We've got a rental firm that hires flying kit to farms and mountain huts, and they want a folding heavy-lift hexacopter, battery powered, about 250 a year. It has to carry 50 kg. Their spray, seed and freight kits already exist: each hangs on four M6 screws, 264 mm apart lengthways and 325 mm across, and needs 300 mm of free height above the ground. With a full load it should hover for 8 minutes and still have a fifth of the charge left. It takes off from a trailer deck, so spinning blades have to stay inside a 4 m circle.

Different people will use it every week, and not gently. One person should be able to fold it without tools, on ground sloping up to 10 degrees, without it falling over. Folded, it goes in a van space 1.5 m long, 1.1 m wide and 1.1 m high. Two people lift it in with the batteries out, so 40 kg at most like that, and no single battery over 15 kg. Expect loaded landings at 1 m/s. It'll live in dust, rain and spray drift.

We're a machining and sheet-metal shop with assembly benches. We don't lay up composites, and big injection moulds are out at this volume. Small moulded or cast parts we can buy in.

# The design

**What 50 kg asks of six rotors**

I budget 54 kg ready to fly. Adding up the pieces gives nearer 59 kg, so I size the drives for 109 kg at take-off. That is 109 × 9.81 / 6 = 178 N a rotor in hover. For gusts and climbing I size the structure for 390 N a rotor, 2.2 times hover. The other load cases are a 1 m/s landing, an arm dropped while folding, and rough handling in a van.

**Blades that fit the circle and arms that fit the van**

The propellers are 41 inch, 1042 mm across. One arm points forward, one back and two to each side. Side rotors stand 1130 mm apart, which leaves 88 mm between tips.

A 48 inch propeller would also fit a 4 m circle and draw less power. With the same gap and the rotors in an even ring, each end arm grows by over 300 mm. A folded end arm hangs 548 mm below its pin, which is 607 mm above the ground, so the longer one would hit the ground. A 36 inch propeller needs about 14 % more power, which cuts the hover to 8.1 minutes and leaves hardly any margin.

**Six arms that fold past each other**

The end arms fold 98° and hang straight down, 59 mm clear of the ground. The side arms can't do that: they reach 891 mm from their pins. They swing 113° along the frame instead. On an upright pin, the front and rear arms of one side would meet, since each is longer than the distance between their pins. Their pins therefore lean 18°, so the front pair folds back and upward and the rear pair forward and downward. A moulded clip with a rubber liner catches each tube.

**A fold without play**

That design thrust puts 390 × 0.823 = 321 N m on a side fold and 390 × 0.48 = 187 N m on an end fold. An over-centre latch leaves the hinge's clearance in the arm, and a plain sliding sleeve needs clearance of its own. I use a screwed collar. The fixed socket has a half-round tongue, the arm's yoke has the other half, and an M64 x 3 collar screws over both and draws a shallow cone onto them. An O-ring keeps the opened collar where it is left.

Sockets and yokes are 6061-T6, cut from extruded profiles that already have the rib for the pin. The arms are bought carbon tubes, 50 x 47. Beside the yoke a side arm sees 390 × 0.743 / 2.69 cm³ = 108 MPa in the plain tube, and more at the pin holes. The bought tube's limit isn't known yet, so a sample has to be loaded to 321 N m. A rubber buffer on each end socket stops a dropped arm.

**Packs between two beams**

One battery would weigh 23 kg, so there are two packs of 14 cells, 28 Ah and 11.5 kg each. Hung wholly below the frame, they would leave about 240 mm for the kit. On top of it, they would raise the centre of mass by about 100 mm and cost 3° of tipping angle. So they slide down through the frame, between two 25 x 70 x 2 mm box beams. The kits' 325 mm pattern sets the beams' centres.

Four A356 investment castings join the beams to the side arms. Their tangs are bonded and pinned in the beams and carry the M6 payload threads. Milled from solid, 1000 of these angled boxes a year would mostly become chips. Laser-cut 2 mm decks close the frame above and below. Dowels take the decks' shear and the screws clamp.

**Lift from a direct drive**

Loaded hover needs about 8.3 N m a rotor, by estimate. The motor gives 8.5 N m continuously and 15 N m at peak. A smaller geared motor would add a gearbox to keep clean in dust, so the propeller sits directly on the outrunner.

The shaft runs in a 6002 below, which takes the thrust, and a 6902 above. The 390 N is small against the 6002's static rating of 2.85 kN. At 3600 rpm a blade pulls 0.16 × 0.21 × 377² = 4.8 kN. A 12 mm steel post holds it in hub and strap, in double shear. At the upper plane, where the post is tapped M8, that makes 2400 / 63 = 38 MPa. Bending governs, with about 2400 × 8 / 136 = 141 MPa against a yield of about 240.

**290 A through a folding frame**

The packs plug onto shrouded sockets on a moulded tower. Four copper posts lead down to two 2 mm copper bars, and each drive's socket is bolted to both, so the supply to the motors doesn't cross the board's solder. Each drive gets two 8 AWG leads through a beam and one CAN lead from the electronics bays. All three run on inside the arm's tube. They cross the fold 22 mm from the pin, so folding a side arm takes up only 22 × 1.97 = 43 mm of lead. Two slack turns in the tube supply it.

**Legs and skins**

The skids are bent 30 x 2 mm tube, which yields at 1.155 cm³ × 240 MPa = 277 N m. Solid cast plugs hold them under the decks. Covers and trays are vacuum-formed ASA, which avoids big injection moulds. The bays breathe downward, between skirt and tray.

Packs, stators, magnet rings, speed controllers, blades, tubes, avionics, aerials and sensors are bought. The motors' bases, shafts and caps are made in the shop.

**Building and servicing it**

1. Bond and pin the stubs in the castings and end roots, then the castings in the beams.
2. Screw on all four decks in a jig, ream their dowel holes together with the castings and end roots, and take them off again. Each deck is marked and stays with its frame.
3. Refit the lower decks, the front one with its aerial jacks. Fit the bars, board and leads, then the tower and landing gear.
4. Close the upper decks, and build each arm from the fold outward to its blades.
5. Fit trays, sensors and covers, then push in the packs.

Two hatches underneath reach the drive plugs. A speed controller lifts off its tube with its plug.

**Check against the brief**

- 50 kg payload: missed on hot days, else to be tested. At the motors' 15 N m peak, six rotors give about 6 × 178 × 15 / 8.3 = 1930 N against 1070 N of weight, but they hover within 3 % of the continuous rating. Hot days will need a lighter load, until the motors get longer stators with more continuous torque. How much longer has to be worked out, along with their weight.
- Kit screws: pattern met, four M6 at 264 x 325 mm. The packs reach 183 mm below these threads, so a flat-topped kit needs four hangers, still to be designed.
- Free height of 300 mm: met, 396 mm under the packs and about 365 mm under the leg braces.
- 8 minutes with a fifth left: to be tested. 0.8 × 56 Ah / 290 A gives 9.3 minutes, but the 290 A is an estimate. At a hut 2500 m up, thin air takes about 13 % more power, which leaves 8.2 minutes, and cools the motors less. The rental firm has to name its highest hut, and larger packs have to be worked out if it lies higher.
- 4 m circle: met, 3.45 m over the tips.
- Van space: met, about 1.30 x 0.89 x 0.98 m with the blades laid along the tubes. Six hook-and-loop straps, supplied loose and not yet in the model, are to tie them there for transport. They aren't fixed to the arms, since a loose end could reach a blade in flight.
- One person, no tools: to be tested. Collars, clips and pack latches all work by hand, but the force that snaps a tube into its clip has to be tried.
- Rough weekly use: not shown. Dropped arms, knocks in the van and wear of the collars have to be tested before release.
- 40 kg without batteries: met as drawn, about 36 kg. The longer stators, stronger skids, kit hangers and blade straps have 4 kg to share, so it must be weighed again with them.
- 15 kg a battery: met, 11.5 kg.
- 10° slope while folding: missed with the packs out, else to be tested. With both packs in and opposite arms folded in turn, I estimate 20°. With the packs out and only the three front arms folded, it tips at about 8°, which misses. The skids need a longer footprint, so that it stands on 10° in any folding order; the length has to be worked out, with room for the folded arms. Until then the packs must come out last, and the handbook has to say so.
- 1 m/s loaded landing: to be tested. The skids should yield at about 1.1 m/s. They have no springs, so this is the weakest point for rental use. A leg that gives way can tip it with its blades running, so the skids also need a tube of larger diameter, worked out together with the castings, which then take a harder knock. A thicker wall would leave too thin a plug inside.
- Dust, rain and spray drift: to be tested. The controllers are potted. Air is drawn through the motors, so their bearings are ordered sealed and their windings varnished. The electronics bays aren't airtight.
- 250 a year within the shop's limits: open until you confirm that the socket tower still counts as a small moulding and that the vacuum-formed covers and trays can be bought in. At 294 mm long the tower needs the largest mould. Nothing needs lay-up.

Two more points stay open. The corner castings see an estimated 130 MPa beside a cable hole, against a yield of 200, so they need a load test. There is also no stop button: the radio disarms the drives, and pulling the packs isolates the craft. Since arms are folded with the packs in, each pack is ordered with a button that switches it off as well as on, and both must be off before anyone touches a blade. That has to be checked on the packs before release.

Open points, which the model below doesn't have yet:

- Longer and stronger skids: no release without them.
- Motors: no release for 50 kg on hot days.
- Kit hangers and blade straps: to be drawn before release.

design.py (build123d, millimetres) builds the pieces and their assembly, and ends with product, the parts list, where each made piece names the folder of its shop programs. Its other words: bodies: what moves as one, the first standing still; joins: how the copies of a body hold; joints: a tree, each at 0 in the pose drawn; stops: copies that meet at the end of a range; springs: their two ends; cables: drawn only; order: each copy with the way it comes from, and how far; show: about six seconds of the product at work; carries: the load of its use; yearly: how many are made in a year; spec: the ratings, loads, sizes and flows of such a product; drives: what moves each axis; tools: tool points with their payload; balances: it walks, flies, swims or balances; tolerances: datums, sizes and fits that matter, by piece. Part 1 of 4:

FILE: design.py
"""Folding heavy-lift hexacopter: 50 kg payload, two 14-cell packs. The nose points to -x."""

import functools
import math

from build123d import *


# Arms
ARM_Z = 614  # axis of the side arms, and middle of the frame
SIDE_MOTOR = (565, 1065)
SIDE_ANGLE, SIDE_REACH = 68, 823  # reach: from the fold pin to the motor
END_STATION, END_RISE, END_REACH = (499, 641), 8, 480  # x and z of the arm's axis over the fold pin
FOLD_TILT, SIDE_FOLD, END_FOLD = 18, 113, 98
TUBE_D, TUBE_BORE, TUBE_SEAT, CABLE_BORE = 50, 47, 50.1, 45

# Fold joint: x runs along the arm from the pin, the pin lies on the -z side
PIN_DROP, PIN_D, EAR_R, EARS_W, KNUCKLE_W, KNUCKLE_PLAY = 34, 8, 8, 40, 20, 0.2
BUSH_D, BUSH_L = 10, 8  # the two bushes meet in the knuckle's middle, so that the pin doesn't bear on the eye's edges
FOLD_WASHER = (17, 6.4, 3)  # DIN 7349; spans the pin's undercut, so that the nut sits on full thread
TOE_SLOPE, TOE_R, CHEEK_R, BAND_R = 17, 2.5, 4, 4  # the yoke's underside is the toe that stops a folded arm; the last two blend knuckle and band into the neck
HEEL_BACK, GAP_BACK, NOOK_R = {"side": 25, "end": 32}, (17, 11), 2.6  # a socket's heel meets the toe; the gap between its ears has two steps
BUFFER = (11, 12)  # height and thickness of the pad on an end socket's heel; it stops an arm that falls freely within 20 degrees
SOCKET_BLANK, YOKE_BLANK, FOLD_BLANK_BORE = (65, 45), (65, 49), 43
SLEEVE_D, SHELL_D = 60, 60
SIDE_SLEEVE, END_SLEEVE, STUB_STOP, SLEEVE_BLEND = 82, 68, 14, 6
TONGUE_L, SHELL_START, BAND_END, RING_START, YOKE_L = 64, 12, 18, 66, 80.5
TAPER_FROM, RING_D = 47, 58  # the collar's cone wedges tongue and shell together
FOLD_CORNER_R = 8.2
LOCK_THREAD, LOCK_CORE, LOCK_PITCH, THREAD_FROM, THREAD_TO = 64, 60.75, 3, 26, 40  # M64 x 3, half on the tongue and half on the shell, timed to each other; it runs out on the neck, without a relief
THREAD_PLAY = (0.15, 0.2)  # on the pitch diameter: off the halves' (6g), and on the collar's (6H, with room for its coat)
SLEEVE_SEAM, SEAM_GROOVE = 3, (2, 0.5)  # where the groove starts, and its width and depth
SLEEVE_BOLTS, BOLT_FLATS, FLAT_L, BOLT_HOLE = (-30, -55), 58, 14, 5.1  # the sleeve is bonded on its stub; the close-fitting bolts clock it and back the bond
YOKE_PIN, CROSS_PIN_D = 73, 5
DRAG_GROOVE = (84.5, 86.5, 52.6)  # an O-ring in the collar's lip grips the tube, so the collar stays wherever it is left; from, to and diameter of its groove
O_CORD = 1.5
COLLAR_FROM, COLLAR_TO, COLLAR_D, COLLAR_BORE, COLLAR_LIP, LIP_FROM = 22, 88, 70, 58.2, 50.6, 83  # it can go 2 further as the cone wears
COLLAR_MOUTH, COLLAR_RELIEF, COLLAR_TRAVEL = (65.5, 28), (41, 46), 48  # the mouth's bore and its end, which clear the thread's run-out
STOP_RING = (53, 5)  # bonded on the tube, where the opened collar meets it
WING_R, WING_W, WING_FROM, WING_TO, WING_SEAM, WING_SCREWS, WING_SCREW_R = 46, 8, 24, 66, 1, (29, 61), 41
NECK_D, LUG_FROM, LUG_R = 65, 80, 39

# Frame
FRAME_H, DECK_T = 70, 2
BEAM_X, BEAM_Y, BEAM_W, BEAM_WALL = 165, 175, 25, 2
BEAM_PORT_X, BEAM_PORT_Z, PORT_D, PORT_BORE, GROMMET_LIP = 22, -2, 30, 24, 3.5
TANG_X, TANG_PLAY, TANG_ROOT, CHANNEL_H, PRONG_Z = 85, 0.4, 181, 30, 25
TANG_COVE = 8  # radius that blends the tang's root into the box; the beam's whole moment passes there
TANG_PINS, TANG_PIN_L = (92, 158), 16  # each tang is bonded in its beam and pinned through the inner wall
BLOCK_W, BLOCK_WALL, BLOCK_BACK, SIDE_STUB_END = 70, 14, 141, 138
LOBE_X, LOBE_Y, LOBE_TIP = (226, 286), 135, (266, 193)
LOBE_VOID = ((241, 138), (262, 138), (262, 149), (283, 149), (283, 172), (264, 172), (254.5, 183), (250, 171), (241, 162))
LEG_BOSS_R = 6
BLOCK_SCREW_V, ROOT_SCREW = 27, (173, 162)
COAX_HOLE = (7, -28, 6)  # across, up and diameter
END_ROOT_X, END_ROOT_REAR, END_STUB_X = (288, 360), 20, 295
ROOT_SCREW_X, ROOT_SCREW_Y, ROOT_FACE_Y, BULKHEAD_SCREW = (297, 353), 28, 30, (142, 9)
BULKHEAD_Y, BULKHEAD_WINDOW = 171, (84, 68, 40)  # centre, length and height
DECK_BACK, DECK_NOSE = 160, 362
UPPER_DECK_Y, LOWER_DECK_Y = (168, 100), (144, 76)  # half widths at the bulkhead and at the nose
DECK_PORT, SENSOR_PORT = (264, 92), (324, 62, 12, 18)  # the last are its holes in deck and tray
HOSE_PORT = (256, 32, 76)  # centre, length and width of the opening in the rear deck
WALL_X, WALL_TABS, WALL_TAB_W = 166, (-100, 0, 100), 24
PILLAR_AT = (178, 50)  # ties the decks together, so that the upper one can't buckle at full thrust
DOWEL, DOWEL_PROUD, DOWEL_HOLE = (6, 12), 1, 9.5  # two in each corner and end root take a deck's shear, so that its screws only clamp
DOWEL_SEAT = 5.99  # corners and end roots are reamed under size, so that every m6 dowel grips
BLOCK_DOWELS, ROOT_DOWEL = ((181, 184), (280.5, 141)), (297, 17)
PAYLOAD_AT, PAYLOAD_TAP = (132, 162.5), 11  # four M6 threads under the beams take the load's carrier
ANTENNA_AT, COVER_SCREW = (213, 198), {"front": (186, 150), "rear": (256, 155)}
SMA_D, SMA_PITCH, SMA_HOLE, SMA_L, SMA_BODY, SMA_NUT = 6.35, 0.706, 6.5, 10, (9, 7), (8, 2)  # SMA bulkhead jack, 1/4-36

# Covers and trays, drawn with the nose toward +x
COVER_WALL, COVER_DRAFT, COVER_Y, SKIRT_Z, NOTCH_X, NOTCH_Z = 2, 3, 178, 596, 289, 656
FORMED_WALL, TRAY_SLEEVE = COVER_WALL + 0.05, (8, 5.3)  # a tray's floor is skimmed to the wall's size at the frame's screws, which clamp sleeves of this length
SEAL_W, SEAL_H, ANTENNA_LEAD_Z = 6, 7, 2.5  # foam tape between deck and cover, before the cover presses it down
FRONT_BACK, FRONT_NOSE, CHEEK, FRONT_R = (163, 8), 406, ((298, 178), (406, 88)), 7
SHOULDER, NOSE_SHOULDER = (296, 173, 683), (402, 88, 656)
HUMP_FOOT, HUMP_TOP, HUMP_NOSE, HUMP_BLEND = (302, 58, 716), (303, 42, 745), (400, 693), 5
REAR_BACK, REAR_TAIL, REAR_TOP, REAR_CORNER_R, REAR_R = 238, 397, 698, 72, 9
RECESS = (68, 46, 278, 14)  # half widths at mouth and end, end at the deck, slope of its walls
SKIRT_RISE = {"front": 4, "rear": 8}
POST_H, DIMPLE_D = {"front": 30, "rear": 45}, 14
TRAY_TOP, TRAY_FLARE, TRAY_INSET, TRAY_R = 613, 25, 4.5, 7
BAFFLE_W, BAFFLE_T, BAFFLE_UP, BAFFLE_DOWN, BAFFLE_R, BAFFLE_X = 72, 8, 50, 30, 5, {"front": 403, "rear": 394}
BAFFLE_GAP = BAFFLE_W + 0.4
BRACKET_X, BRACKET_W, BRACKET_T, BRACKET_FOOT, BRACKET_LOW = 340, 70, 3, 24, 512
SENSOR_Z, SENSOR_SCREW_Y, BRACKET_WINDOW = 524, 24, (46, 24, 550)

# Packs and their bay
PACK_X, PACK_T, PACK_W, PACK_LOW, PACK_FOOT, LID_Z = 101, 92, 244, 404, 8, 695
LID_T, LID_W, LID_H, LID_CROWN, LID_R, GROOVE_DEPTH = 103, 252, 26, 10, 9, 10
GROOVE_W = {"latch": 44, "plain": 40}  # the two ends differ, so that a pack turned round doesn't enter its guides
NOSE_X, NOSE_W, NOSE_Z, HANDLE_W, HANDLE_L, HANDLE_END = 7, 124, (690, 722), 22, 216, 22
NOSE_R, NOSE_BOSS, PACK_SEAMS = 16, (34, 84, 4), (432, 478)
NOSE_SEAM_Z, NOSE_DIP, LID_SCREW = 705, (-66, 10, 46), (38, 115, 718)  # the dip: its place, width and length
GAUGE_X, GAUGE_W, GAUGE_L, GAUGE_Z = 32, 20, 62, 722.5
GUIDE_PLAY, GUIDE_GAP, GUIDE_WALL, GUIDE_DRAFT, GUIDE_BOSS = 0.4, 0.3, 2.5, 1, (15, 10.5, 3)
GUIDE_RIB_T, GUIDE_RIB_H, GUIDE_RIB_LOW = 2, 14, 38
GUIDE_LOW, SHUT_OFF = 37, 3.5  # at a guide's open end and a duct's mouth the mould's halves shut on each other at this lean
LATCH_PIVOT, LATCH_PIN, LATCH_W, LATCH_PLAY, LATCH_SWING, LATCH_R = (30.5, 60), (4, 43), 12, 0.6, 11, 2.1  # its pivot from the beam's face and above the frame's middle
LATCH_PIN_PLAY, PIN_GROOVE_X, E_CLIP, E_GROOVE_W = 0.05, 8.4, (3.2, 7, 0.6), 0.7  # the solid pin lies in both walls and both ribs; DIN 6799 rings outside the ribs keep it there
PAWL_L, PAWL_BITE, PAWL_PLAY, TOE_L, THUMB = 20.5, 3, 1.5, 25, (21, 10)  # from the pivot
LATCH_WINDOW, PACK_NOTCH = (37.2, 60), 14  # from and to; height
LATCH_SPRING, LATCH_COILS, LATCH_FREE, SPRING_LEVER, SPRING_SEAT = (6.5, 0.7, 14), 8, 21, 10, (7.5, 3)  # outside, wire and fitted length; 9 N
TRAY_W, TRAY_T, TRAY_FLANGE, TRAY_FLANGE_Y, TRAY_TAB_W, RIVET_AT = 96, 2, 24, 146, 80, (28, 162.5)
HATCH_Y, HATCH_PORT, HATCH_SIZE, HATCH_SCREW, DRAIN_D = 110, (56, 48), (62, 70), 30, 4  # the drive plugs are reached from below
LINER_FILM, FILM_L, GASKET_W, GASKET_T = 0.5, 152, 5, 5
TOWER_W, TOWER_WALL, DUCT_Y, DUCT_TOP, TOWER_Y, TOWER_TOP, TOWER_DRAFT = 87, 2.5, 147, 634, 63, 675, 1
FIN_T, FIN_Y, FIN_TOP, FIN_BLEND = 4.4, (118, 84), 712, 2.5
TOWER_BLEND, DUCT_NOOK_R = 1.2, 2.3  # the tower's inside corners, and the upright ones in its duct at their foot
MOUTH = (79, 17)  # the foot of the core's tongue that forms a duct's mouth between two leaning lips
TOWER_SCREW, TOWER_WELL = (36, 128), (7, 2.5)
SOCKET_X, SOCKET_W, SOCKET_L, SOCKET_H, SOCKET_KEY, SOCKET_SCREW_Y = 25, 32, 118, 14, (20, 12, 24), 53
POLE_Y, POLE_W, POLE_T, POLE_H = 20, 18, 4, 34  # a socket's copper blades
SHROUD, SHROUD_WALL, SOCKET_PLAY, KEY_LEAD, SPIGOT_L = (22, 11), 1.5, 0.6, 3, 6  # the pack has more play on the socket than in its guides
CONTACT_W, CONTACT_T, CONTACT_L, CONTACT_POCKET = 16, 0.8, 27, 28
CONTACT_BITE, CONTACT_FLARE = 0.9, 2.6  # a leaf bites deeper than the pack can shift on its socket: 22 N centred, 5 N at the least
PACK_PAD, PACK_PAD_Z, PAD_SQUEEZE = (24, 6, 4), 686, 0.5  # a rubber pad in each groove wedges the seated pack between its guides with about 70 N
BUS_Y, BUS_D, BUS_HOLE, SEAL_SEAT = 38, 12, 6.4, (14.4, 2)
BAR_L, BAR_T, BAR_WINDOW, LUG_SIZE = 120, 2, (52, 50), (11, 12)  # the lugs of the two bars stand side by side beyond the board
POST_CLEAR, SCREW_CLEAR = 18, 11  # a bar's holes round what it must not touch
BUS_WASHER = (14, 6.4, 1.5)  # DIN 6796, pressed flat; keeps a post tight on its bar as both warm and cool
TERMINAL, TERMINAL_TAP, TERMINAL_WASHER = (8, 1), 10.5, (9, 4.3, 1)  # a drive socket's two M4 terminals, and their DIN 6796 washers, pressed flat
BOARD_W, BOARD_L, BOARD_T, BOARD_LIFT, BOARD_HOLE = 76, 122, 1.6, 12, (12, 50)
PLUG_PITCH, PLUG_Y, PLUG_SIZE, PLUG_POLES, TERMINAL_Y, OUTLET_AT = 25, 79, (23, 16, 12), 12.5, 66.5, (0, -15)
PLUG_NOSE, RECEPTACLE_L = (19, 8, 8), 19

# Clips for the folded side arms
CLIP_X, CLIP_W, CLIP_BASE, CLIP_SCREW_X, CLIP_CHORD, CLIP_RIB, CLIP_WEB, CLIP_DRAFT = 132, 14, (42, 66, 3.5), 15.5, 3.4, 2, 2.4, 1
CLIP_BLEND, CLIP_NOOK_R, CLIP_ROOT_R = 0.8, 1, 1.5  # round the pockets' floors, in their corners, and where the truss meets the base
JAW_BACK = 3  # the jaw's wall where the web backs it
JAW_R, JAW_T, JAW_WRAP, JAW_TURN = 33, 4, 120, 7  # the mouth faces the arm's swing; lip and liner give 4 a side as the tube passes
LINER_R, LINER_W, LINER_SLANT = 25.6, 12, 16.5  # the liner's bore widens both ways, since the folded tube crosses it at this slant

# Landing gear
SKID_D, SKID_WALL, SKID_LEAN, LEG_SPLAY, SKID_R, SKID_CORNER = 30, 2, 10, 13.5, 70, 387
ARCH_H, ARCH_SLOPE, ARCH_TOP = 89, 48, 108  # top: half length between its corners
FOOT_X, FOOT_Y, FOOT_D, FOOT_BORE, FOOT_L, FOOT_GROOVE = 263, 256, 50, 28.8, 72, (4, 4, 14)  # width, depth, pitch
MOUNT_FLANGE, MOUNT_DISC_R, MOUNT_PAD_R, MOUNT_ROOT_R, MOUNT_SCREWS = 10, 22, 7, 4, ((4, 24), (4, -24), (-24, 0))
LEG_SEAT, PLUG_D, PLUG_L, PLUG_R, LEG_BOLT = 22, 25.6, 45, 1.5, 24  # the plug is solid and blends into its shoulder
BRACE_Z, BRACE_D, BRACE_BORE = 379, 16, 13
FORK_T, FORK_PRONG, FORK_TIP, FORK_SHANK, FORK_SPIGOT, FORK_PIN_D = 16, 3.5, 7, 40, (12.9, 20), 3

# Rotor drive: z is the motor's axis, the tube runs along x
MOUNT_L, MOUNT_D, MOUNT_TOP, MOUNT_WING, MOUNT_W, MOUNT_NECK, MOUNT_R = 94, 57, 31, 5, 78, 18, 56
SLIT_W, LUG_W, LUG_L, PAD_W, PAD_Z, PAD_T = 2, 16, 62, 40, -42, 4
CLAMP_SCREWS, CLAMP_Z, WAIST_L, WAIST_W, WAIST_TOP = (-20, 0, 20), -33, 30, 53.4, 11
MOUNT_PIN = -36  # a cross pin sets the rotor's axis upright
MOTOR_SCREW, LAMP_SCREW = (20, 33), (14.5, 26)
BASE_D, BASE_FOOT_D, BASE_CONE, BASE_TOP = 114, 92, 37, 38.5
BASE_SLOTS, BASE_SLOT_W, BASE_SLOT_R, AIR_HOLE, AIR_ANGLES = 24, 6, 48, (29, 10), (60, 90, 120)
SEAT_D, SEAT_Z, STEP_D, BASE_END, BASE_LIP = 40, 41.5, 45, 63.5, 25
LOW_BEARING, TOP_BEARING, BEARING_Z = (15, 32, 9), (15, 28, 7), (30, 55)  # 6002 and 6902
LOW_RACE, TOP_RACE = 20.4, 19.2  # outside of their inner rings
BEARING_PLAY, BEARING_FLOAT = 0.02, 0.3  # both are bonded in; the upper one finds its height before the compound sets
SHAFT_D, SHAFT_HEAD, SHAFT_TOP, SPACER_D = 14.98, (20, 3), 80, 19
STATOR_D, STATOR_H, STATOR_YOKE, STATOR_TEETH, END_TURNS = 111, 22, (70, 78), 36, 2.5
TOOTH_W, COIL_W = 4, 6.6
BELL_D, BELL_BORE, BELL_Z = 120, 117, (40, 69)
MAGNETS, MAGNET_W, MAGNET_T, BACK_IRON = 42, 7, 2, 2  # N42SH; the last is the ring's wall behind them, which carries their flux
CAP_LOW, CAP_CEILING, CAP_RIM, CAP_TOP, CAP_HUB_D, CAP_POCKET_D, VENTS, VENT_D, VENT_R = 64, 73, 76, 78, 48, 113, 24, 12, 61.2
BELL_GRIP = 0.08  # the magnet ring is pressed on the cap's unbroken spigot, with retaining compound
HUB_T, HUB_W, HUB_D, HUB_SCREW_R, PIVOT_X, HUB_STRAP_T = 10, 30, 48, 17, 40, 5
BLADE_ROOT_T, BLADE_ROOT_D, WASHER_T, WASHER_D, PIVOT_D = 12, 28, 1, 26, 12
PIVOT_HEAD, PIVOT_GRIP, PIVOT_PLAY = (16, 2), 0.04, 0.04  # tight in the hub, free in blade and strap
DISC_SPRING, SPRING_FITTED = (25, 12.2, 0.7, 1.6), 1.15  # presses with 515 N, so a blade stays where it is set
# Blade sections: distance from the pivot, leading edge, trailing edge, pitch, thickness
BLADE_ROWS = ((17, 13, 13, 0, 11), (45, 21, 28, 10, 11), (80, 30, 45, 17, 10), (120, 32, 48, 16, 9), (170, 30, 41, 14, 8), (230, 27, 30, 12, 6),
              (300, 22, 24, 10, 5), (380, 17, 20, 9, 4), (450, 13, 16, 8, 3), (481, 10, 11, 7, 2))
ESC_X, ESC_W, ESC_Z, ESC_EAR_Z, ESC_FIN = (-192, -78), 52, (14, 55), (12, 20), (2, 4, 6)  # fins: thickness, height, pitch
ESC_LID, ESC_SEAM_Z, ESC_SCREW, ESC_TONGUE = (-134, -98), 42, (19, 49), (20, 30)  # the tongue: its length and top
STRAP_X, STRAP_BAND, STRAP_T, STRAP_SPAN, STRAP_SCREW_Y, STRAP_GAP = (-170, -105), 15, 2, 74, 32, 1
LEAD_HOLE, DRAIN_HOLE = (-138, 22), (-203, 8)  # place along the tube and diameter
LAMP_D, LAMP_L, LAMP_FLANGE, LAMP_FLUTES = 45, 21, 3, (8, 3, 17)  # the flutes: how many, how wide, and the radius of their floors

# Avionics: x and y on the deck, then length, width and height
CONTROLLER, RADIO, RECEIVER = (222, 0, 73, 48, 18), (210, 98, 60, 52, 22), (210, -98, 56, 44, 16)
POWER_MODULE, BUS_HUB = (312, -92, 44, 60, 20), (312, 92, 44, 60, 16)
JACK_PITCH, JACK_DEPTH = 8, 1.5

# Leads
POWER_LEAD, SIGNAL_LEAD, PHASE_LEAD, THIN_LEAD, COAX_LEAD = 6.5, 4, 5.5, 3, 2
POWER_LANES, SIGNAL_LANE = ((4.5, -12), (-4.5, -12)), (11.5, -12)  # y and z in a fold
CABLE_BUSH_D, CABLE_BUSH_T, CABLE_BUSH_X, CABLE_GRIP = 45.8, 8, -5, 0.3
GUARD_BORE, GUARD_L, GUARD_LIP = 43, 10, 2
TIE_STRAP, TIE_HEAD = (2.5, 1), (5, 4.7, 3.6)
ESC_PLUG_D, ESC_PLUG_Z, ESC_PLUG_KEY, PHASE_Y, PHASE_Z, PHASE_DEPTH = 20, (13, 33), 8.5, 20, 37, 8

# Depths of the blind threads
BLOCK_TAP, ROOT_TAP, BULKHEAD_TAP, BUS_TAP, LAMP_TAP, SHAFT_TAP, PIVOT_TAP = 14.5, 11.5, 9.5, 12, 7, 14, 14

PITCH = {3: 0.5, 4: 0.7, 5: 0.8, 6: 1, 8: 1.25}
CLEAR = {3: 3.4, 4: 4.5, 5: 5.5, 6: 6.6, 8: 8.4}
UP, DOWN = (Align.CENTER, Align.CENTER, Align.MIN), (Align.CENTER, Align.CENTER, Align.MAX)
X, Y, Z = Vector(1, 0, 0), Vector(0, 1, 0), Vector(0, 0, 1)
BOTH = (1, -1)


def sin(degrees):
    return math.sin(math.radians(degrees))


def cos(degrees):
    return math.cos(math.radians(degrees))


def tan(degrees):
    return math.tan(math.radians(degrees))


def spot(place, *point):
    """A point of a piece, where it lies in the product."""
    return (place * Pos(*point)).position


def way(place, direction):
    """A direction of a piece, as it points in the product."""
    return spot(place, direction) - place.position


def facing(point, direction):
    """The place of a fastener whose head looks in that direction."""
    return Plane(point, z_dir=direction).location


# Sizes that follow from the others
FLOOR_Z, ROOF_Z = ARM_Z - FRAME_H / 2, ARM_Z + FRAME_H / 2
UNDER_Z, DECK_Z = FLOOR_Z - DECK_T, ROOF_Z + DECK_T
BEAM_IN = BEAM_Y - BEAM_W
STATION = Vector(SIDE_MOTOR[0] - SIDE_REACH * cos(SIDE_ANGLE), SIDE_MOTOR[1] - SIDE_REACH * sin(SIDE_ANGLE), 0)
ALONG, ACROSS = Vector(cos(SIDE_ANGLE), sin(SIDE_ANGLE), 0), Vector(sin(SIDE_ANGLE), -cos(SIDE_ANGLE), 0)
END_ARM = Pos(END_STATION[0], 0, END_STATION[1]) * Rot(0, -END_RISE, 0)
END_STUB_END = round((END_STATION[0] - END_STUB_X) / cos(END_RISE))
SIDE_PIN, END_PIN = SIDE_SLEEVE + BLOCK_WALL / 2, round((END_STATION[0] - ROOT_SCREW_X[1]) / cos(END_RISE))
SKID = Pos(0, -FOOT_Y, FOOT_D / 2) * Rot(90 - SKID_LEAN, 0, 0)  # the left skid's plane
LEG_UP = Vector(-sin(LEG_SPLAY), -cos(LEG_SPLAY) * sin(SKID_LEAN), cos(LEG_SPLAY) * cos(SKID_LEAN))  # of the rear right leg
LEG_TILT, LEG_HEADING = math.degrees(math.acos(LEG_UP.Z)), math.degrees(math.atan2(-LEG_UP.Y, -LEG_UP.X))
HUB_TOP = CAP_TOP + HUB_T
BLADE_GAP = BLADE_ROOT_T + 2 * WASHER_T + SPRING_FITTED
BOARD_Z = FLOOR_Z + BOARD_LIFT
BAR_Z = {"plus": BOARD_Z + BOARD_T, "minus": BOARD_Z - BAR_T}  # their undersides; the board insulates one from the other
BUS_L = {pole: TOWER_TOP - z - BAR_T for pole, z in BAR_Z.items()}
GROOVE_MOUTH = BEAM_IN - PACK_W / 2
GUIDE_DEPTH = GROOVE_MOUTH + GROOVE_DEPTH - GUIDE_GAP
GUIDE_W = {end: width - GUIDE_PLAY + 2 * GROOVE_MOUTH * tan(GUIDE_DRAFT) for end, width in GROOVE_W.items()}  # at the beam


def on_arm(along, across):
    """A point in plan at the rear right corner, measured from that arm's fold pin."""
    point = STATION + ALONG * along + ACROSS * across
    return point.X, point.Y


def on_leg(z):
    """The axis of the rear right leg at a height."""
    return Vector(SKID_CORNER, FOOT_Y, FOOT_D / 2) + LEG_UP * ((z - FOOT_D / 2) / LEG_UP.Z)


def end_axis_z(x):
    return END_STATION[1] - (END_STATION[0] - x) * tan(END_RISE)


LEG_MOUNT = Pos(on_leg(UNDER_Z)) * Rot(0, 0, LEG_HEADING)
LEG_SCREWS = [tuple(spot(LEG_MOUNT, x, y, 0))[:2] for x, y in MOUNT_SCREWS]
BLOCK_SCREWS = [*(on_arm(-SIDE_PIN, s * BLOCK_SCREW_V) for s in BOTH), ROOT_SCREW]
ROOT_SCREWS = [(x, s * ROOT_SCREW_Y) for x in ROOT_SCREW_X for s in BOTH]
BRACE_AT = on_leg(BRACE_Z)
BRACE_L = round(2 * (BRACE_AT.Y - FORK_SHANK), 1)
FORK_GAP = SKID_D + 0.2
SKID_BORE, SKID_MOUTH = SKID_D - 2 * SKID_WALL, PLUG_D + 2 * PLUG_R

# The six arms in turn, from the nose round the right side
ARMS = ("front", "front right", "rear right", "rear", "rear left", "front left")
SIDE_ARMS = {1: (-1, 1), 2: (1, 1), 4: (1, -1), 5: (-1, -1)}  # signs of x and y
END_ARMS = {0: "front", 3: "rear"}
ENDS = {"front": Rot(0, 0, 180), "rear": Location()}
STATIONS = [ENDS[END_ARMS[k]] * END_ARM if k in END_ARMS else
            Pos(SIDE_ARMS[k][0] * STATION.X, SIDE_ARMS[k][1] * STATION.Y, ARM_Z) * Rot(0, 0, SIDE_ARMS[k][1] * (90 - SIDE_ARMS[k][0] * (90 - SIDE_ANGLE))) for k in range(6)]
ROLLS = (0, -90 - FOLD_TILT, 90 - FOLD_TILT, 0, FOLD_TILT - 90, 90 + FOLD_TILT)
FOLDS = [station * Rot(roll, 0, 0) for station, roll in zip(STATIONS, ROLLS)]
DRIVES = [station * Pos(END_REACH if k in END_ARMS else SIDE_REACH, 0, 0) for k, station in enumerate(STATIONS)]

# The jaw of a clip lies where the folded front right arm passes it
STOWED = FOLDS[1] * Pos(0, 0, -PIN_DROP) * Rot(0, SIDE_FOLD, 0) * Pos(0, 0, PIN_DROP)
STOWED_AT = STOWED.position + way(STOWED, X) * ((CLIP_X - STOWED.position.X) / way(STOWED, X).X)
JAW = (round(STOWED_AT.Y - BEAM_Y), round(STOWED_AT.Z - ARM_Z))


def bore(at, along, diameter, depth):
    """Cuts a round hole in the piece that is being built."""
    with Locations(Plane(at, z_dir=along)):
        Cylinder(diameter / 2, depth, align=UP, mode=Mode.SUBTRACT)


def tapped(at, along, size, depth):
    """Cuts a blind tapped hole, drilled three pitches deeper than its thread."""
    bore(at, along, size, depth)
    bore(at, along, size - PITCH[size], depth + 3 * PITCH[size])


def turned(points, axis=Axis.Z, mode=Mode.ADD):
    """Revolves an outline of (radius, place along the axis) in the piece that is being built."""
    with BuildSketch(Plane.XZ) as outline:
        Polygon(*(points if axis == Axis.Z else [p[::-1] for p in points]), align=None)
    revolve(outline.sketch, axis, mode=mode)


def outline(points, radius=0):
    """A sketch of one closed outline, with its corners rounded."""
    turning = sum(a[0] * b[1] - a[1] * b[0] for a, b in zip(points, [*points[1:], points[0]]))
    with BuildSketch(mode=Mode.PRIVATE) as sketch:
        Polygon(*(points if turning > 0 else points[::-1]), align=None)
        if radius:
            fillet(sketch.vertices(), radius)
    return sketch.sketch


def mirrored(points):
    """Half an outline, completed across y = 0."""
    return [*points, *((x, -y) for x, y in reversed(points))]


# ---------------------------------------------------------------- covers

def faceted(planes, inset):
    """The convex body behind some planes, each moved inward by inset, with its edges rounded."""
    with BuildPart() as body:
        with Locations((FRONT_NOSE / 2, 0, SKIRT_Z - 2 * FRONT_R)):
            Box(2 * FRONT_NOSE, 4 * COVER_Y, 2 * COVER_Y, align=UP)
        for point, normal in planes:
            for side in {1, -1 if normal.Y else 1}:
                face = Plane((point[0], side * point[1], point[2]), z_dir=(normal.X, side * normal.Y, normal.Z))
                split(bisect_by=face.offset(-FRONT_R), keep=Keep.BOTTOM)
        offset(amount=FRONT_R - inset, kind=Kind.ARC)
        split(bisect_by=Plane.XY.offset(SKIRT_Z - 2 * inset))
    return body.part


def through(*points):
    """The plane through three points, looking up."""
    a, b, c = map(Vector, points)
    normal = (b - a).cross(c - a).normalized()
    return points[0], normal if normal.Z > 0 else -normal


def drafted(x, y, heading):
    """The plane of a skirt wall that looks toward heading."""
    return (x, y, SKIRT_Z), Vector(round(cos(heading), 9), sin(heading), tan(COVER_DRAFT))


CHEEK_HEADING = math.degrees(math.atan2(CHEEK[1][0] - CHEEK[0][0], CHEEK[0][1] - CHEEK[1][1]))


@functools.cache
def front_form(inset):
    """The front cover as a solid: its outside at inset 0."""
    back = (FRONT_BACK[0], 0, DECK_Z), Vector(-1, 0, tan(FRONT_BACK[1]))
    nose = drafted(FRONT_NOSE, 0, 0)
    roof = through(HUMP_FOOT, SHOULDER, Vector(SHOULDER) - X)
    slope = through(HUMP_FOOT, SHOULDER, NOSE_SHOULDER)
    fall = X * slope[1].Z - Z * slope[1].X
    shell = [back, nose, drafted(0, COVER_Y, 90), drafted(*CHEEK[0], CHEEK_HEADING), roof, slope]
    hump = [back, nose, (HUMP_TOP, Z), through(HUMP_TOP, Vector(HUMP_TOP) - Y, (HUMP_NOSE[0], 0, HUMP_NOSE[1])),
            through(HUMP_FOOT, HUMP_TOP, Vector(HUMP_TOP) - X), through(HUMP_FOOT, HUMP_TOP, Vector(HUMP_FOOT) + fall), drafted(0, NOSE_SHOULDER[1] - 10, 90)]
    with BuildPart() as form:
        add(faceted(shell, inset))
        add(faceted(hump, inset))
        for side in BOTH:  # flat seats for the screws
            with Locations((COVER_SCREW["front"][0], side * COVER_SCREW["front"][1], DECK_Z + POST_H["front"] + COVER_WALL - inset)):
                Cone(DIMPLE_D / 2 + 0.7 * inset, DIMPLE_D / 2 + 0.7 * inset + 5, 20, align=UP, mode=Mode.SUBTRACT)
    return form.part


def rear_plan(inset, back):
    with BuildSketch(mode=Mode.PRIVATE) as plan:
        add(outline(mirrored([(back, COVER_Y - inset), (REAR_TAIL - inset, COVER_Y - inset)])))
        fillet(plan.vertices().group_by(Axis.X)[-1], REAR_CORNER_R - inset)
    return plan.sketch


@functools.cache
def rear_form(inset):
    """The rear cover as a solid, like front_form."""
    mouth, end, end_x, slope = RECESS
    with BuildPart() as form:
        shift = inset * (1 - 2 * tan(COVER_DRAFT))
        extrude(Pos(0, 0, SKIRT_Z - 2 * inset) * rear_plan(shift, REAR_BACK - 3 + shift), REAR_TOP - SKIRT_Z + inset, taper=COVER_DRAFT)
        foot = outline(mirrored([(REAR_BACK - 30, mouth), (end_x, end - 12)]))
        grow = inset / cos(slope) - (DECK_Z - SKIRT_Z + 5) * tan(slope)
        rise = REAR_TOP - SKIRT_Z + 10
        loft([Pos(0, 0, SKIRT_Z - 5 + up) * offset(foot, grow + up * tan(slope), kind=Kind.INTERSECTION, mode=Mode.PRIVATE) for up in (0, rise)], ruled=True, mode=Mode.SUBTRACT)
        fillet(form.edges().filter_by(lambda e: e.center().Z > SKIRT_Z and e.center().X < REAR_TAIL - REAR_CORNER_R - 10 and abs(e.tangent_at(0).Z) > 0.5 and e.is_interior), REAR_R + inset)
        fillet(form.edges().filter_by(lambda e: e.center().X < REAR_BACK + 8 and abs(e.tangent_at(0).Z) > 0.5), REAR_R + 2 - inset)
        fillet(form.edges().group_by(Axis.Z)[-1], REAR_R - inset)
    return form.part


def baffle_top(end):
    return round(end_axis_z(BAFFLE_X[end]) + BAFFLE_UP, 1)


def trim_cover(end):
    """round the frame, along the skirt's rising edge, and over the nose baffle."""
    with Locations((NOTCH_X, 0, NOTCH_Z)):
        Box(NOTCH_X, 3 * COVER_Y, 2 * FRAME_H, align=(Align.MAX, Align.CENTER, Align.MAX), mode=Mode.SUBTRACT)
    split(bisect_by=Plane((NOTCH_X, 0, SKIRT_Z), z_dir=(-sin(SKIRT_RISE[end]), 0, cos(SKIRT_RISE[end]))), keep=Keep.TOP)
    with BuildSketch(Plane.YZ.offset(BAFFLE_X[end] - 12)) as notch:
        with Locations((0, baffle_top(end))):
            RectangleRounded(BAFFLE_GAP, 2 * FRAME_H, BAFFLE_R, align=(Align.CENTER, Align.MAX))
    extrude(notch.sketch, 24, mode=Mode.SUBTRACT)
    for side in BOTH:
        bore((COVER_SCREW[end][0], side * COVER_SCREW[end][1], DECK_Z), Z, CLEAR[3], FRAME_H)


def make_front_cover():
    with BuildPart() as cover:
        add(front_form(0))
        fillet(cover.edges().filter_by(lambda e: abs(abs(e.center().Y) - HUMP_FOOT[1]) < 0.1 and e.center().Z > DECK_Z), HUMP_BLEND)
        add(front_form(COVER_WALL), mode=Mode.SUBTRACT)
        trim_cover("front")
    return cover.part


def make_rear_cover():
    with BuildPart() as cover:
        add(rear_form(0))
        add(rear_form(COVER_WALL), mode=Mode.SUBTRACT)
        trim_cover("rear")
    return cover.part


def cover_seal(form, leads=()):
    """Foam tape on the deck, under the edge of a cover."""
    edge = Pos(0, 0, DECK_Z - NOTCH_Z) * section(form, Plane.XY.offset(NOTCH_Z), mode=Mode.PRIVATE)
    with BuildPart() as seal:
        extrude(edge - offset(edge, -SEAL_W, mode=Mode.PRIVATE), SEAL_H, dir=Z)
        split(bisect_by=Plane.YZ.offset(NOTCH_X - 1), keep=Keep.BOTTOM)
        for x in leads:
            bore((x, -COVER_Y, DECK_Z + ANTENNA_LEAD_Z), Y, THIN_LEAD, 2 * COVER_Y)
    return seal.part


def make_front_seal():
    return cover_seal(front_form(0), [ANTENNA_AT[0]])


def make_rear_seal():
    return cover_seal(rear_form(0))


def tray_plan(end, inset):
    back = NOTCH_X - 40
    if end == "rear":
        return rear_plan(inset, back)
    shift = inset * tan((90 - CHEEK_HEADING) / 2), inset * tan(CHEEK_HEADING / 2)
    with BuildSketch(mode=Mode.PRIVATE) as plan:
        add(outline(mirrored([(back, COVER_Y - inset), (CHEEK[0][0] - shift[0], COVER_Y - inset), (FRONT_NOSE - inset, CHEEK[1][1] - shift[1])])))
        fillet(plan.vertices().filter_by(lambda v: v.X > back + 1), 36 - inset)
    return plan.sketch


@functools.cache
def tray_form(end, inset):
    """A tray as a solid, like front_form."""
    floor = UNDER_Z - COVER_WALL + inset
    rim = TRAY_INSET + inset / cos(TRAY_FLARE)
    with BuildPart() as form:
        loft([Pos(0, 0, z) * tray_plan(end, rim + (TRAY_TOP - z) * tan(TRAY_FLARE)) for z in (floor, TRAY_TOP + 2 * inset)], ruled=True)
        fillet(form.edges().group_by(Axis.Z)[0].filter_by(lambda e: e.center().X > NOTCH_X - 39), TRAY_R - inset)
    return form.part


def tray_notch_z(end):
    return round(end_axis_z(BAFFLE_X[end]) - BAFFLE_DOWN - 0.5, 1)


TRAY_HOLE = TRAY_SLEEVE[0] + 0.2


def make_tray(end):
    with BuildPart() as tray:
        add(tray_form(end, 0))
        add(tray_form(end, COVER_WALL), mode=Mode.SUBTRACT)
        split(bisect_by=Plane.YZ.offset(NOTCH_X), keep=Keep.TOP)
        with Locations((BAFFLE_X[end], 0, tray_notch_z(end))):
            Box(50, BAFFLE_GAP, FRAME_H, align=UP, mode=Mode.SUBTRACT)
        for x, y in ROOT_SCREWS:
            bore((x, y, UNDER_Z), -Z, TRAY_HOLE, COVER_WALL)
        for side in BOTH:  # clear of the dowels' ends
            bore((ROOT_DOWEL[0], side * ROOT_DOWEL[1], UNDER_Z), -Z, TRAY_HOLE, COVER_WALL)
        bore((*SENSOR_PORT[:2], UNDER_Z), -Z, SENSOR_PORT[3], COVER_WALL)
    return tray.part


def make_front_tray():
    return make_tray("front")


def make_rear_tray():
    return make_tray("rear")


def make_nose_baffle():
    """Closes the notch round an end stub against rain and dust; the bays breathe downward, between skirt and tray."""
    with BuildPart() as baffle:
        with BuildSketch():
            with Locations((0, (BAFFLE_UP - BAFFLE_DOWN) / 2)):
                RectangleRounded(BAFFLE_W, BAFFLE_UP + BAFFLE_DOWN, BAFFLE_R)
            SlotOverall(TUBE_D + 1, TUBE_D, rotation=90, mode=Mode.SUBTRACT)  # the stub passes at a slant
        extrude(amount=BAFFLE_T)
    return baffle.part


def make_sensor_bracket():
    """Drawn under the rear tray; its foot shares two screws of the end root."""
    top, t = UNDER_Z - FORMED_WALL, BRACKET_T
    with BuildPart() as bracket:
        with BuildSketch(Plane.XZ) as section:
            Polygon((BRACKET_X - t, top), (BRACKET_X - t, BRACKET_LOW), (BRACKET_X, BRACKET_LOW), (BRACKET_X, top - t), (BRACKET_X + BRACKET_FOOT, top - t), (BRACKET_X + BRACKET_FOOT, top), align=None)
            fillet(section.vertices().sort_by_distance((BRACKET_X, top - t))[0], t)
            fillet(section.vertices().sort_by_distance((BRACKET_X - t, top))[0], 2 * t)
        extrude(amount=BRACKET_W / 2, both=True)
        with BuildSketch(Plane.YZ.offset(BRACKET_X)):
            with Locations((0, BRACKET_WINDOW[2])):
                RectangleRounded(*BRACKET_WINDOW[:2], 4)
            with Locations(*((side * SENSOR_SCREW_Y, SENSOR_Z) for side in BOTH)):
                Circle(CLEAR[4] / 2)
        extrude(amount=-t, mode=Mode.SUBTRACT)
        for x, y in ROOT_SCREWS[2:]:
            bore((x, y, top), -Z, CLEAR[5], t)
    return bracket.part


# ---------------------------------------------------------------- frame

def make_side_beam():
    """Box tube along x; its outer face looks to +y."""
    with BuildPart() as beam:
        with BuildSketch(Plane.YZ):
            Rectangle(BEAM_W, FRAME_H)
            Rectangle(BEAM_W - 2 * BEAM_WALL, FRAME_H - 2 * BEAM_WALL, mode=Mode.SUBTRACT)
        extrude(amount=BEAM_X, both=True)
        for side in BOTH:
            bore((side * BEAM_PORT_X, -BEAM_W / 2, BEAM_PORT_Z), Y, PORT_D, BEAM_WALL)
            bore((side * RIVET_AT[0], 0, -FRAME_H / 2), Z, 4.1, BEAM_WALL)
            bore((side * PAYLOAD_AT[0], 0, -FRAME_H / 2), Z, CLEAR[6], BEAM_WALL)
            for z in (PRONG_Z, -PRONG_Z):
                bore((side * PACK_X, -BEAM_W / 2, z), Y, CLEAR[5], BEAM_WALL)
                for x in TANG_PINS:
                    bore((side * x, -BEAM_W / 2, z), Y, CROSS_PIN_D, BEAM_WALL)
                for x in (CLIP_X - CLIP_SCREW_X, CLIP_X + CLIP_SCREW_X):
                    bore((side * x, BEAM_W / 2, z), -Y, CLEAR[5], BEAM_WALL)
    return beam.part


TANG_Y = (BEAM_IN + BEAM_WALL + TANG_PLAY, BEAM_Y - BEAM_WALL)
TANG_H = FRAME_H - 2 * BEAM_WALL - TANG_PLAY
TANG_SCREWS = (PACK_X, CLIP_X - CLIP_SCREW_X, CLIP_X + CLIP_SCREW_X)


def side_wall_x(y, across):
    """Where a line along the rear right arm, so far across from its axis, reaches y."""
    return on_arm((y - STATION.Y - across * ACROSS.Y) / ALONG.Y, across)[0]


def back_wall_y(x):
    back = on_arm(-BLOCK_BACK, 0)
    return back[1] + (x - back[0]) * ACROSS.Y / ACROSS.X


BLOCK_FRONT = [on_arm(-SIDE_SLEEVE, s * BLOCK_W / 2) for s in BOTH]
BLOCK_HEEL, LOBE_NOOK = (side_wall_x(BEAM_Y, -BLOCK_W / 2), BEAM_Y), (side_wall_x(LOBE_TIP[1], BLOCK_W / 2), LOBE_TIP[1])

def corner_profile():
    """The plan of a corner: a tang for the beam, a box for the arm's stub and a lobe over the leg."""
    with BuildSketch() as profile:
        add(outline([(TANG_X, TANG_Y[0] + 1), (TANG_X + 2, TANG_Y[0]), (BEAM_X, TANG_Y[0]), (BEAM_X, BEAM_IN), (TANG_ROOT, BEAM_IN), (TANG_ROOT, back_wall_y(TANG_ROOT)),
                     (LOBE_X[0], back_wall_y(LOBE_X[0])), (LOBE_X[0], LOBE_Y), (LOBE_X[1], LOBE_Y), (LOBE_X[1], BEAM_Y), (LOBE_TIP[0], BEAM_Y),
                     LOBE_NOOK, *BLOCK_FRONT, BLOCK_HEEL, (BEAM_X, BEAM_Y), (BEAM_X, TANG_Y[1]), (TANG_X + 2, TANG_Y[1]), (TANG_X, TANG_Y[1] - 1)]))
        fillet([profile.vertices().sort_by_distance(corner)[0] for corner in BLOCK_FRONT], 2)
        near, far, half = -SIDE_SLEEVE - BLOCK_WALL, BLOCK_WALL - BLOCK_BACK, BLOCK_W / 2 - 3
        add(outline([on_arm(near, half), on_arm(near, -half), on_arm(far, -half), on_arm(far, half)], 3), mode=Mode.SUBTRACT)
        add(outline(LOBE_VOID, 2), mode=Mode.SUBTRACT)
        with Locations(LEG_SCREWS[0]):
            Circle(LEG_BOSS_R)
        coves = profile.vertices().filter_by(lambda v: math.dist((v.X, v.Y), LEG_SCREWS[0]) < LEG_BOSS_R + 0.01)
        coves += [profile.vertices().sort_by_distance(corner)[0] for corner in ((LOBE_X[0], back_wall_y(LOBE_X[0])), (LOBE_TIP[0], BEAM_Y), LOBE_NOOK, BLOCK_HEEL)]
        fillet(coves, 1.5)
        fillet(profile.vertices().sort_by_distance((TANG_ROOT, back_wall_y(TANG_ROOT)))[0], TANG_COVE)
    return profile.sketch


BLOCK_MOUTH = Vector(*on_arm(-SIDE_SLEEVE, 0))


def corner_channel():
    """The cables' way between the prongs of the tang.."""
    with BuildPart() as channel:
        with Locations((TANG_ROOT + TANG_COVE, TANG_Y[1] + 0.2, 0)):
            Box(TANG_ROOT, 4 * BEAM_W, CHANNEL_H, align=(Align.MAX, Align.MAX, Align.CENTER))
    return channel.part


def corner_casting(stock):
    """A corner before its holes, with stock on its top and underside."""
    with BuildPart() as casting:
        extrude(corner_profile(), FRAME_H / 2 + stock, both=True)
        with Locations(*((BEAM_X, BEAM_Y, side * (TANG_H / 2 + stock + BEAM_WALL)) for side in BOTH)):
            Box(BEAM_X, 3 * BEAM_W, 2 * BEAM_WALL, align=(Align.MAX, Align.CENTER, Align.CENTER), mode=Mode.SUBTRACT)
        add(corner_channel(), mode=Mode.SUBTRACT)
    return casting.part


def make_corner_block():
    """Drawn at the rear right; turned over, it serves all four corners."""
    with BuildPart() as block:
        add(corner_casting(0))
        bore(BLOCK_MOUTH, -ALONG, TUBE_SEAT, SIDE_STUB_END - SIDE_SLEEVE)
        bore(BLOCK_MOUTH, -ALONG, CABLE_BORE, BLOCK_BACK - SIDE_SLEEVE + TANG_COVE)
        with Locations(Plane(BLOCK_MOUTH, z_dir=-ALONG)):
            Cone(TUBE_SEAT / 2 + 0.5, TUBE_SEAT / 2, 0.5, align=UP, mode=Mode.SUBTRACT)
        bore((*on_arm(-SIDE_PIN, 0), FRAME_H / 2), -Z, CROSS_PIN_D, FRAME_H)
        for side in BOTH:
            for x, y in BLOCK_SCREWS + LEG_SCREWS:
                tapped((x, y, side * FRAME_H / 2), Z * -side, 5, BLOCK_TAP)
            for x, y in BLOCK_DOWELS:
                bore((x, y, side * FRAME_H / 2), Z * -side, DOWEL_SEAT, DOWEL_HOLE)
            tapped((*PAYLOAD_AT, side * TANG_H / 2), Z * -side, 6, PAYLOAD_TAP)
            for x in TANG_SCREWS:
                bore((x, TANG_Y[0], side * PRONG_Z), Y, 5, BEAM_W)
            for x in TANG_PINS:
                bore((x, TANG_Y[0], side * PRONG_Z), Y, CROSS_PIN_D, TANG_PIN_L - 1)
            tapped((LOBE_X[1], BULKHEAD_SCREW[0], side * BULKHEAD_SCREW[1]), -X, 4, BULKHEAD_TAP)
            bore((*on_arm(-BLOCK_BACK, -COAX_HOLE[0]), side * COAX_HOLE[1]), ALONG, COAX_HOLE[2], BLOCK_WALL + 1)
    return block.part


def root_profile():
    with BuildSketch() as profile:
        add(outline(mirrored([(END_ROOT_X[0], BLOCK_W / 2), (END_ROOT_X[1], BLOCK_W / 2)]), 1))
        add(outline(mirrored([(END_ROOT_X[0] + END_ROOT_REAR, BLOCK_W / 2 - 3), (END_ROOT_X[1] - BLOCK_WALL, BLOCK_W / 2 - 3)]), 3), mode=Mode.SUBTRACT)
    return profile.sketch


def make_end_root():
    """Drawn in its place at the rear, between the decks. Its shape is."""
    with BuildPart() as root:
        extrude(Pos(0, 0, FLOOR_Z) * root_profile(), FRAME_H)
        bore(spot(END_ARM, -END_STUB_END, 0, 0), way(END_ARM, X), TUBE_SEAT, FRAME_H + 10)
        bore(spot(END_ARM, -END_STUB_END, 0, 0), way(END_ARM, -X), CABLE_BORE, END_ROOT_REAR)
        bore(spot(END_ARM, -END_PIN, -BLOCK_W / 2, 0), Y, CROSS_PIN_D, BLOCK_W)
        for x, y in ROOT_SCREWS:
            tapped((x, y, ROOF_Z), -Z, 5, ROOT_TAP)
            tapped((x, y, FLOOR_Z), Z, 5, ROOT_TAP)
        for side in BOTH:
            tapped((END_ROOT_X[0], side * ROOT_FACE_Y, ARM_Z), X, 4, BULKHEAD_TAP)
            for z, along in ((ROOF_Z, -Z), (FLOOR_Z, Z)):
                bore((ROOT_DOWEL[0], side * ROOT_DOWEL[1], z), along, DOWEL_SEAT, DOWEL_HOLE)
    return root.part


def deck_sketch(half_widths, holes):
    edge = [(DECK_BACK, BEAM_Y), BLOCK_HEEL, *BLOCK_FRONT[::-1], LOBE_NOOK, (LOBE_TIP[0], BEAM_Y), (NOTCH_X - 1, BEAM_Y),
            (NOTCH_X - 1, half_widths[0]), (DECK_NOSE, half_widths[1])]
    with BuildSketch() as deck:
        add(outline(mirrored(edge), 2))
        with Locations(*((WALL_X + DECK_T / 2, y) for y in WALL_TABS)):
            Rectangle(DECK_T + 0.2, WALL_TAB_W + 0.2, mode=Mode.SUBTRACT)
        for x, y, diameter in holes:
            with Locations((x, y)):
                Circle(diameter / 2, mode=Mode.SUBTRACT)
    return deck.sketch


def both_sides(points, diameter):
    return [(x, side * y, diameter) for x, y in points for side in BOTH]


CLINCH_HOLE = {3: 4.2, 6: 8.75}
LOWER_SCREWS = [*BLOCK_SCREWS, PILLAR_AT]
UPPER_SCREWS = [*LOWER_SCREWS, LEG_SCREWS[1]]
DECK_DOWELS = [*BLOCK_DOWELS, ROOT_DOWEL]


def upper_deck(end, dowel_hole=DOWEL[0]):
    holes = both_sides([*UPPER_SCREWS, *ROOT_SCREWS[::2]], CLEAR[5]) + both_sides([DECK_PORT], PORT_D) + both_sides([COVER_SCREW[end]], CLEAR[3]) + both_sides(DECK_DOWELS, dowel_hole)
    with BuildPart() as deck:
        extrude(deck_sketch(UPPER_DECK_Y, holes + (both_sides([ANTENNA_AT], CLINCH_HOLE[6]) if end == "front" else [])), DECK_T)
        if end == "rear":
            with BuildSketch():
                with Locations((HOSE_PORT[0], 0)):
                    RectangleRounded(*HOSE_PORT[1:], 4)
            extrude(amount=DECK_T, mode=Mode.SUBTRACT)
    return deck.part


def make_front_deck():
    return upper_deck("front")


def make_rear_deck():
    return upper_deck("rear")


def lower_deck(dowel_hole=DOWEL[0]):
    holes = both_sides([*LOWER_SCREWS, *LEG_SCREWS, *ROOT_SCREWS[::2]], CLEAR[5]) + both_sides([ANTENNA_AT], SMA_HOLE) + both_sides(DECK_DOWELS, dowel_hole)
    with BuildPart() as deck:
        extrude(deck_sketch(LOWER_DECK_Y, [*holes, SENSOR_PORT[:3]]), DECK_T)
    return deck.part


def make_lower_deck():
    return lower_deck()


def make_bulkhead():
    """Ties the end root to both corners."""
    with BuildPart() as bulkhead:
        with BuildSketch():
            RectangleRounded(2 * BULKHEAD_Y, FRAME_H - 0.4, 2)
            Circle(CABLE_BORE / 2, mode=Mode.SUBTRACT)
            with GridLocations(2 * BULKHEAD_WINDOW[0], 0, 2, 1):
                SlotOverall(*BULKHEAD_WINDOW[1:], mode=Mode.SUBTRACT)
            with GridLocations(2 * ROOT_FACE_Y, 0, 2, 1):
                Circle(CLEAR[4] / 2, mode=Mode.SUBTRACT)
            with GridLocations(2 * BULKHEAD_SCREW[0], 2 * BULKHEAD_SCREW[1], 2, 2):
                Circle(CLEAR[4] / 2, mode=Mode.SUBTRACT)
        extrude(amount=DECK_T)
    return bulkhead.part


def make_bay_wall():
    """Closes a bay toward the packs; its tabs stand in both decks."""
    with BuildPart() as wall:
        with BuildSketch():
            Rectangle(2 * BEAM_IN - 1, FRAME_H)
            with Locations(*((y, 0) for y in WALL_TABS)):
                Rectangle(WALL_TAB_W, FRAME_H + 2 * DECK_T - 0.4)
        extrude(amount=DECK_T)
    return wall.part


STANDOFF_HOLE, RIVET_HOLE, TAPPING_HOLE = 4.2, 4.1, 2.3


def hatch_ports():
    """The tray's two openings, each between the holes for two nuts.."""
    with BuildSketch() as ports:
        with GridLocations(0, 2 * HATCH_Y, 1, 2):
            RectangleRounded(*HATCH_PORT, 6)
            with GridLocations(0, 2 * HATCH_SCREW, 1, 2):
                Circle(CLINCH_HOLE[3] / 2)
    return ports.sketch


def make_centre_tray():
    """The bridge under the sockets; z = 0 is its underside."""
    t = TRAY_T
    with BuildPart() as tray:
        with BuildSketch(Plane.XZ):
            RectangleRounded(TRAY_W, 4 * TRAY_FLANGE, 2 * t, align=(Align.CENTER, Align.MIN))
            with Locations((0, t)):
                RectangleRounded(TRAY_W - 2 * t, 4 * TRAY_FLANGE, t, align=(Align.CENTER, Align.MIN), mode=Mode.SUBTRACT)
            Rectangle(TRAY_W, TRAY_FLANGE, align=(Align.CENTER, Align.MIN), mode=Mode.INTERSECT)
        extrude(amount=TRAY_FLANGE_Y, both=True)
        with BuildSketch():
            RectangleRounded(TRAY_TAB_W, 2 * BEAM_Y, 3)
        extrude(amount=t)
        extrude(hatch_ports(), t, mode=Mode.SUBTRACT)
        for sx in BOTH:
            for sy in BOTH:
                bore((sx * RIVET_AT[0], sy * RIVET_AT[1], 0), Z, RIVET_HOLE, t)
                bore((sx * BOARD_HOLE[0], sy * BOARD_HOLE[1], 0), Z, STANDOFF_HOLE, t)
                bore((sx * TOWER_SCREW[0], sy * TOWER_SCREW[1], 0), Z, CLINCH_HOLE[3], t)
    return tray.part


def make_tray_hatch():
    """Closes an opening under the drive plugs, and drains the duct.."""
    with BuildPart() as hatch:
        with BuildSketch():
            RectangleRounded(*HATCH_SIZE, 4)
            with GridLocations(0, 2 * HATCH_SCREW, 1, 2):
                Circle(CLEAR[3] / 2, mode=Mode.SUBTRACT)
            with GridLocations(HATCH_PORT[0] - 3 * DRAIN_D, 0, 2, 1):
                Circle(DRAIN_D / 2, mode=Mode.SUBTRACT)
        extrude(amount=TRAY_T)
    return hatch.part


def make_tray_liner():
    """Insulating film under the bus bars and their screws.."""
    with BuildPart() as liner:
        with BuildSketch():
            RectangleRounded(BOARD_W, FILM_L, 3)
            with GridLocations(2 * BOARD_HOLE[0], 2 * BOARD_HOLE[1], 2, 2):
                Circle(STANDOFF_HOLE / 2 + 0.4, mode=Mode.SUBTRACT)
        extrude(amount=LINER_FILM)
    return liner.part


def make_duct_gasket():
    """Foam on a beam's inner face, round the grommets of its cable ports."""
    hole, height = PORT_D / 2 + GROMMET_LIP, ARM_Z + BEAM_PORT_Z - FLOOR_Z
    with BuildPart() as gasket:
        with BuildSketch():
            Rectangle(2 * (BEAM_PORT_X + hole + GASKET_W), height + hole + GASKET_W, align=(Align.CENTER, Align.MIN))
            with Locations((0, height)), GridLocations(2 * BEAM_PORT_X, 0, 2, 1):
                Circle(hole, mode=Mode.SUBTRACT)
        extrude(amount=GASKET_T)
    return gasket.part


TOWER_SCREWS = [(sx * TOWER_SCREW[0], sy * TOWER_SCREW[1]) for sx in BOTH for sy in BOTH]
SOCKET_SCREWS = [(sx * SOCKET_X, sy * SOCKET_SCREW_Y) for sx in BOTH for sy in BOTH]
ROOF_HOLES = [(side * SOCKET_X, y) for side in BOTH for y in (-BUS_Y, 0, BUS_Y)]


def tower_column(inset):
    """The column under the sockets: its outside, or with an inset the room in it."""
    with BuildPart() as column:
        with BuildSketch(Plane.XY.offset(FLOOR_Z)):
            RectangleRounded(TOWER_W - 2 * inset - 1, 2 * (TOWER_Y - inset), 7 - inset)
        extrude(amount=TOWER_TOP - FLOOR_Z - 1.4 * inset, taper=TOWER_DRAFT)
    return column.part


def tower_room():
    """The room in duct and column, round the screws' bosses and out through both mouths.."""
    height = DUCT_TOP - FLOOR_Z - TOWER_WALL
    with BuildPart() as room:
        with BuildSketch(Plane.XY.offset(FLOOR_Z)) as plan:
            Rectangle(TOWER_W - 2 * TOWER_WALL, 2 * (DUCT_Y - TOWER_WALL))
            with Locations(*TOWER_SCREWS):
                Circle(TOWER_WELL[0] / 2 + 2, mode=Mode.SUBTRACT)
            fillet(plan.vertices(), DUCT_NOOK_R)
        extrude(amount=height, taper=TOWER_DRAFT)
        fillet(room.edges().group_by(Axis.Z)[-1], TOWER_BLEND)
        with BuildSketch(Plane.XY.offset(FLOOR_Z)):
            with GridLocations(0, 2 * DUCT_Y, 1, 2):
                Rectangle(*MOUTH)
        extrude(amount=height, taper=SHUT_OFF)
        add(tower_column(TOWER_WALL))
        with Locations(*((x, y, TOWER_TOP) for x, y in SOCKET_SCREWS)):
            Cone(3.1, 3.3, 10, align=DOWN, mode=Mode.SUBTRACT)
        fillet(room.edges().group_by(Axis.Z)[-1], TOWER_BLEND)
    return room.part


def make_socket_tower():
    """Covers the distribution board and its leads, and carries both sockets."""
    (well, floor), height = TOWER_WELL, DUCT_TOP - FLOOR_Z
    spread = height * tan(TOWER_DRAFT)
    with BuildPart() as tower:
        with BuildSketch(Plane.YZ) as fin:
            add(outline([(-FIN_Y[0], DUCT_TOP - 1), (FIN_Y[0], DUCT_TOP - 1), (FIN_Y[1], FIN_TOP), (-FIN_Y[1], FIN_TOP)]))
            fillet(fin.vertices().group_by(Axis.Y)[-1], 10)
        extrude(amount=FIN_T / 2, both=True)
        for side in BOTH:
            split(bisect_by=Plane((side * FIN_T / 2, 0, DUCT_TOP - 1), z_dir=(-side, 0, -tan(TOWER_DRAFT))))
        with BuildSketch(Plane.XY.offset(FLOOR_Z)):
            Rectangle(TOWER_W + 2 * TOWER_WALL, 2 * DUCT_Y)
        extrude(amount=height, taper=TOWER_DRAFT)
        add(tower_column(0))
        fillet(tower.edges().filter_by(Axis.Y).filter_by(lambda e: abs(e.center().X) < FIN_T and abs(e.center().Z - DUCT_TOP) < 0.01), FIN_BLEND)
        fillet(tower.edges().filter_by(lambda e: abs(e.center().Y) < TOWER_Y and e.is_interior), TOWER_BLEND)
        for side in BOTH:  # the cove round the column's foot runs out at the duct's sides
            split(bisect_by=Plane((side * TOWER_W / 2, 0, FLOOR_Z), z_dir=(-side, 0, -tan(TOWER_DRAFT))))
        add(tower_room(), mode=Mode.SUBTRACT)
        with Locations(*((x, y, FLOOR_Z + floor) for x, y in TOWER_SCREWS)):  # screw wells
            Cone(well / 2, well / 2 + spread, height, align=UP, mode=Mode.SUBTRACT)
        for x, y in TOWER_SCREWS:
            bore((x, y, FLOOR_Z), Z, CLEAR[3], floor)
        for x, y in SOCKET_SCREWS:
            bore((x, y, TOWER_TOP), -Z, TAPPING_HOLE, 10)
        for x, y in ROOF_HOLES:  # each with the seat of an O-ring
            with Locations((x, y, TOWER_TOP)):
                Cone(BUS_D / 2 + 0.3, BUS_D / 2 + 0.4, 4, align=DOWN, mode=Mode.SUBTRACT)
            bore((x, y, TOWER_TOP), -Z, *SEAL_SEAT)
    return tower.part


def bus_post(pole):
    """Carries a pole of a pack down to its bus bar.."""
    with BuildPart() as post:
        Cylinder(BUS_D / 2, BUS_L[pole], align=UP)
        chamfer(post.edges().filter_by(GeomType.CIRCLE), 0.3)
        tapped((0, 0, 0), Z, 6, BUS_TAP)
        tapped((0, 0, BUS_L[pole]), -Z, 6, BUS_TAP)
    return post.part


def make_bus_post():
    return bus_post("plus")


def make_return_post():
    return bus_post("minus")
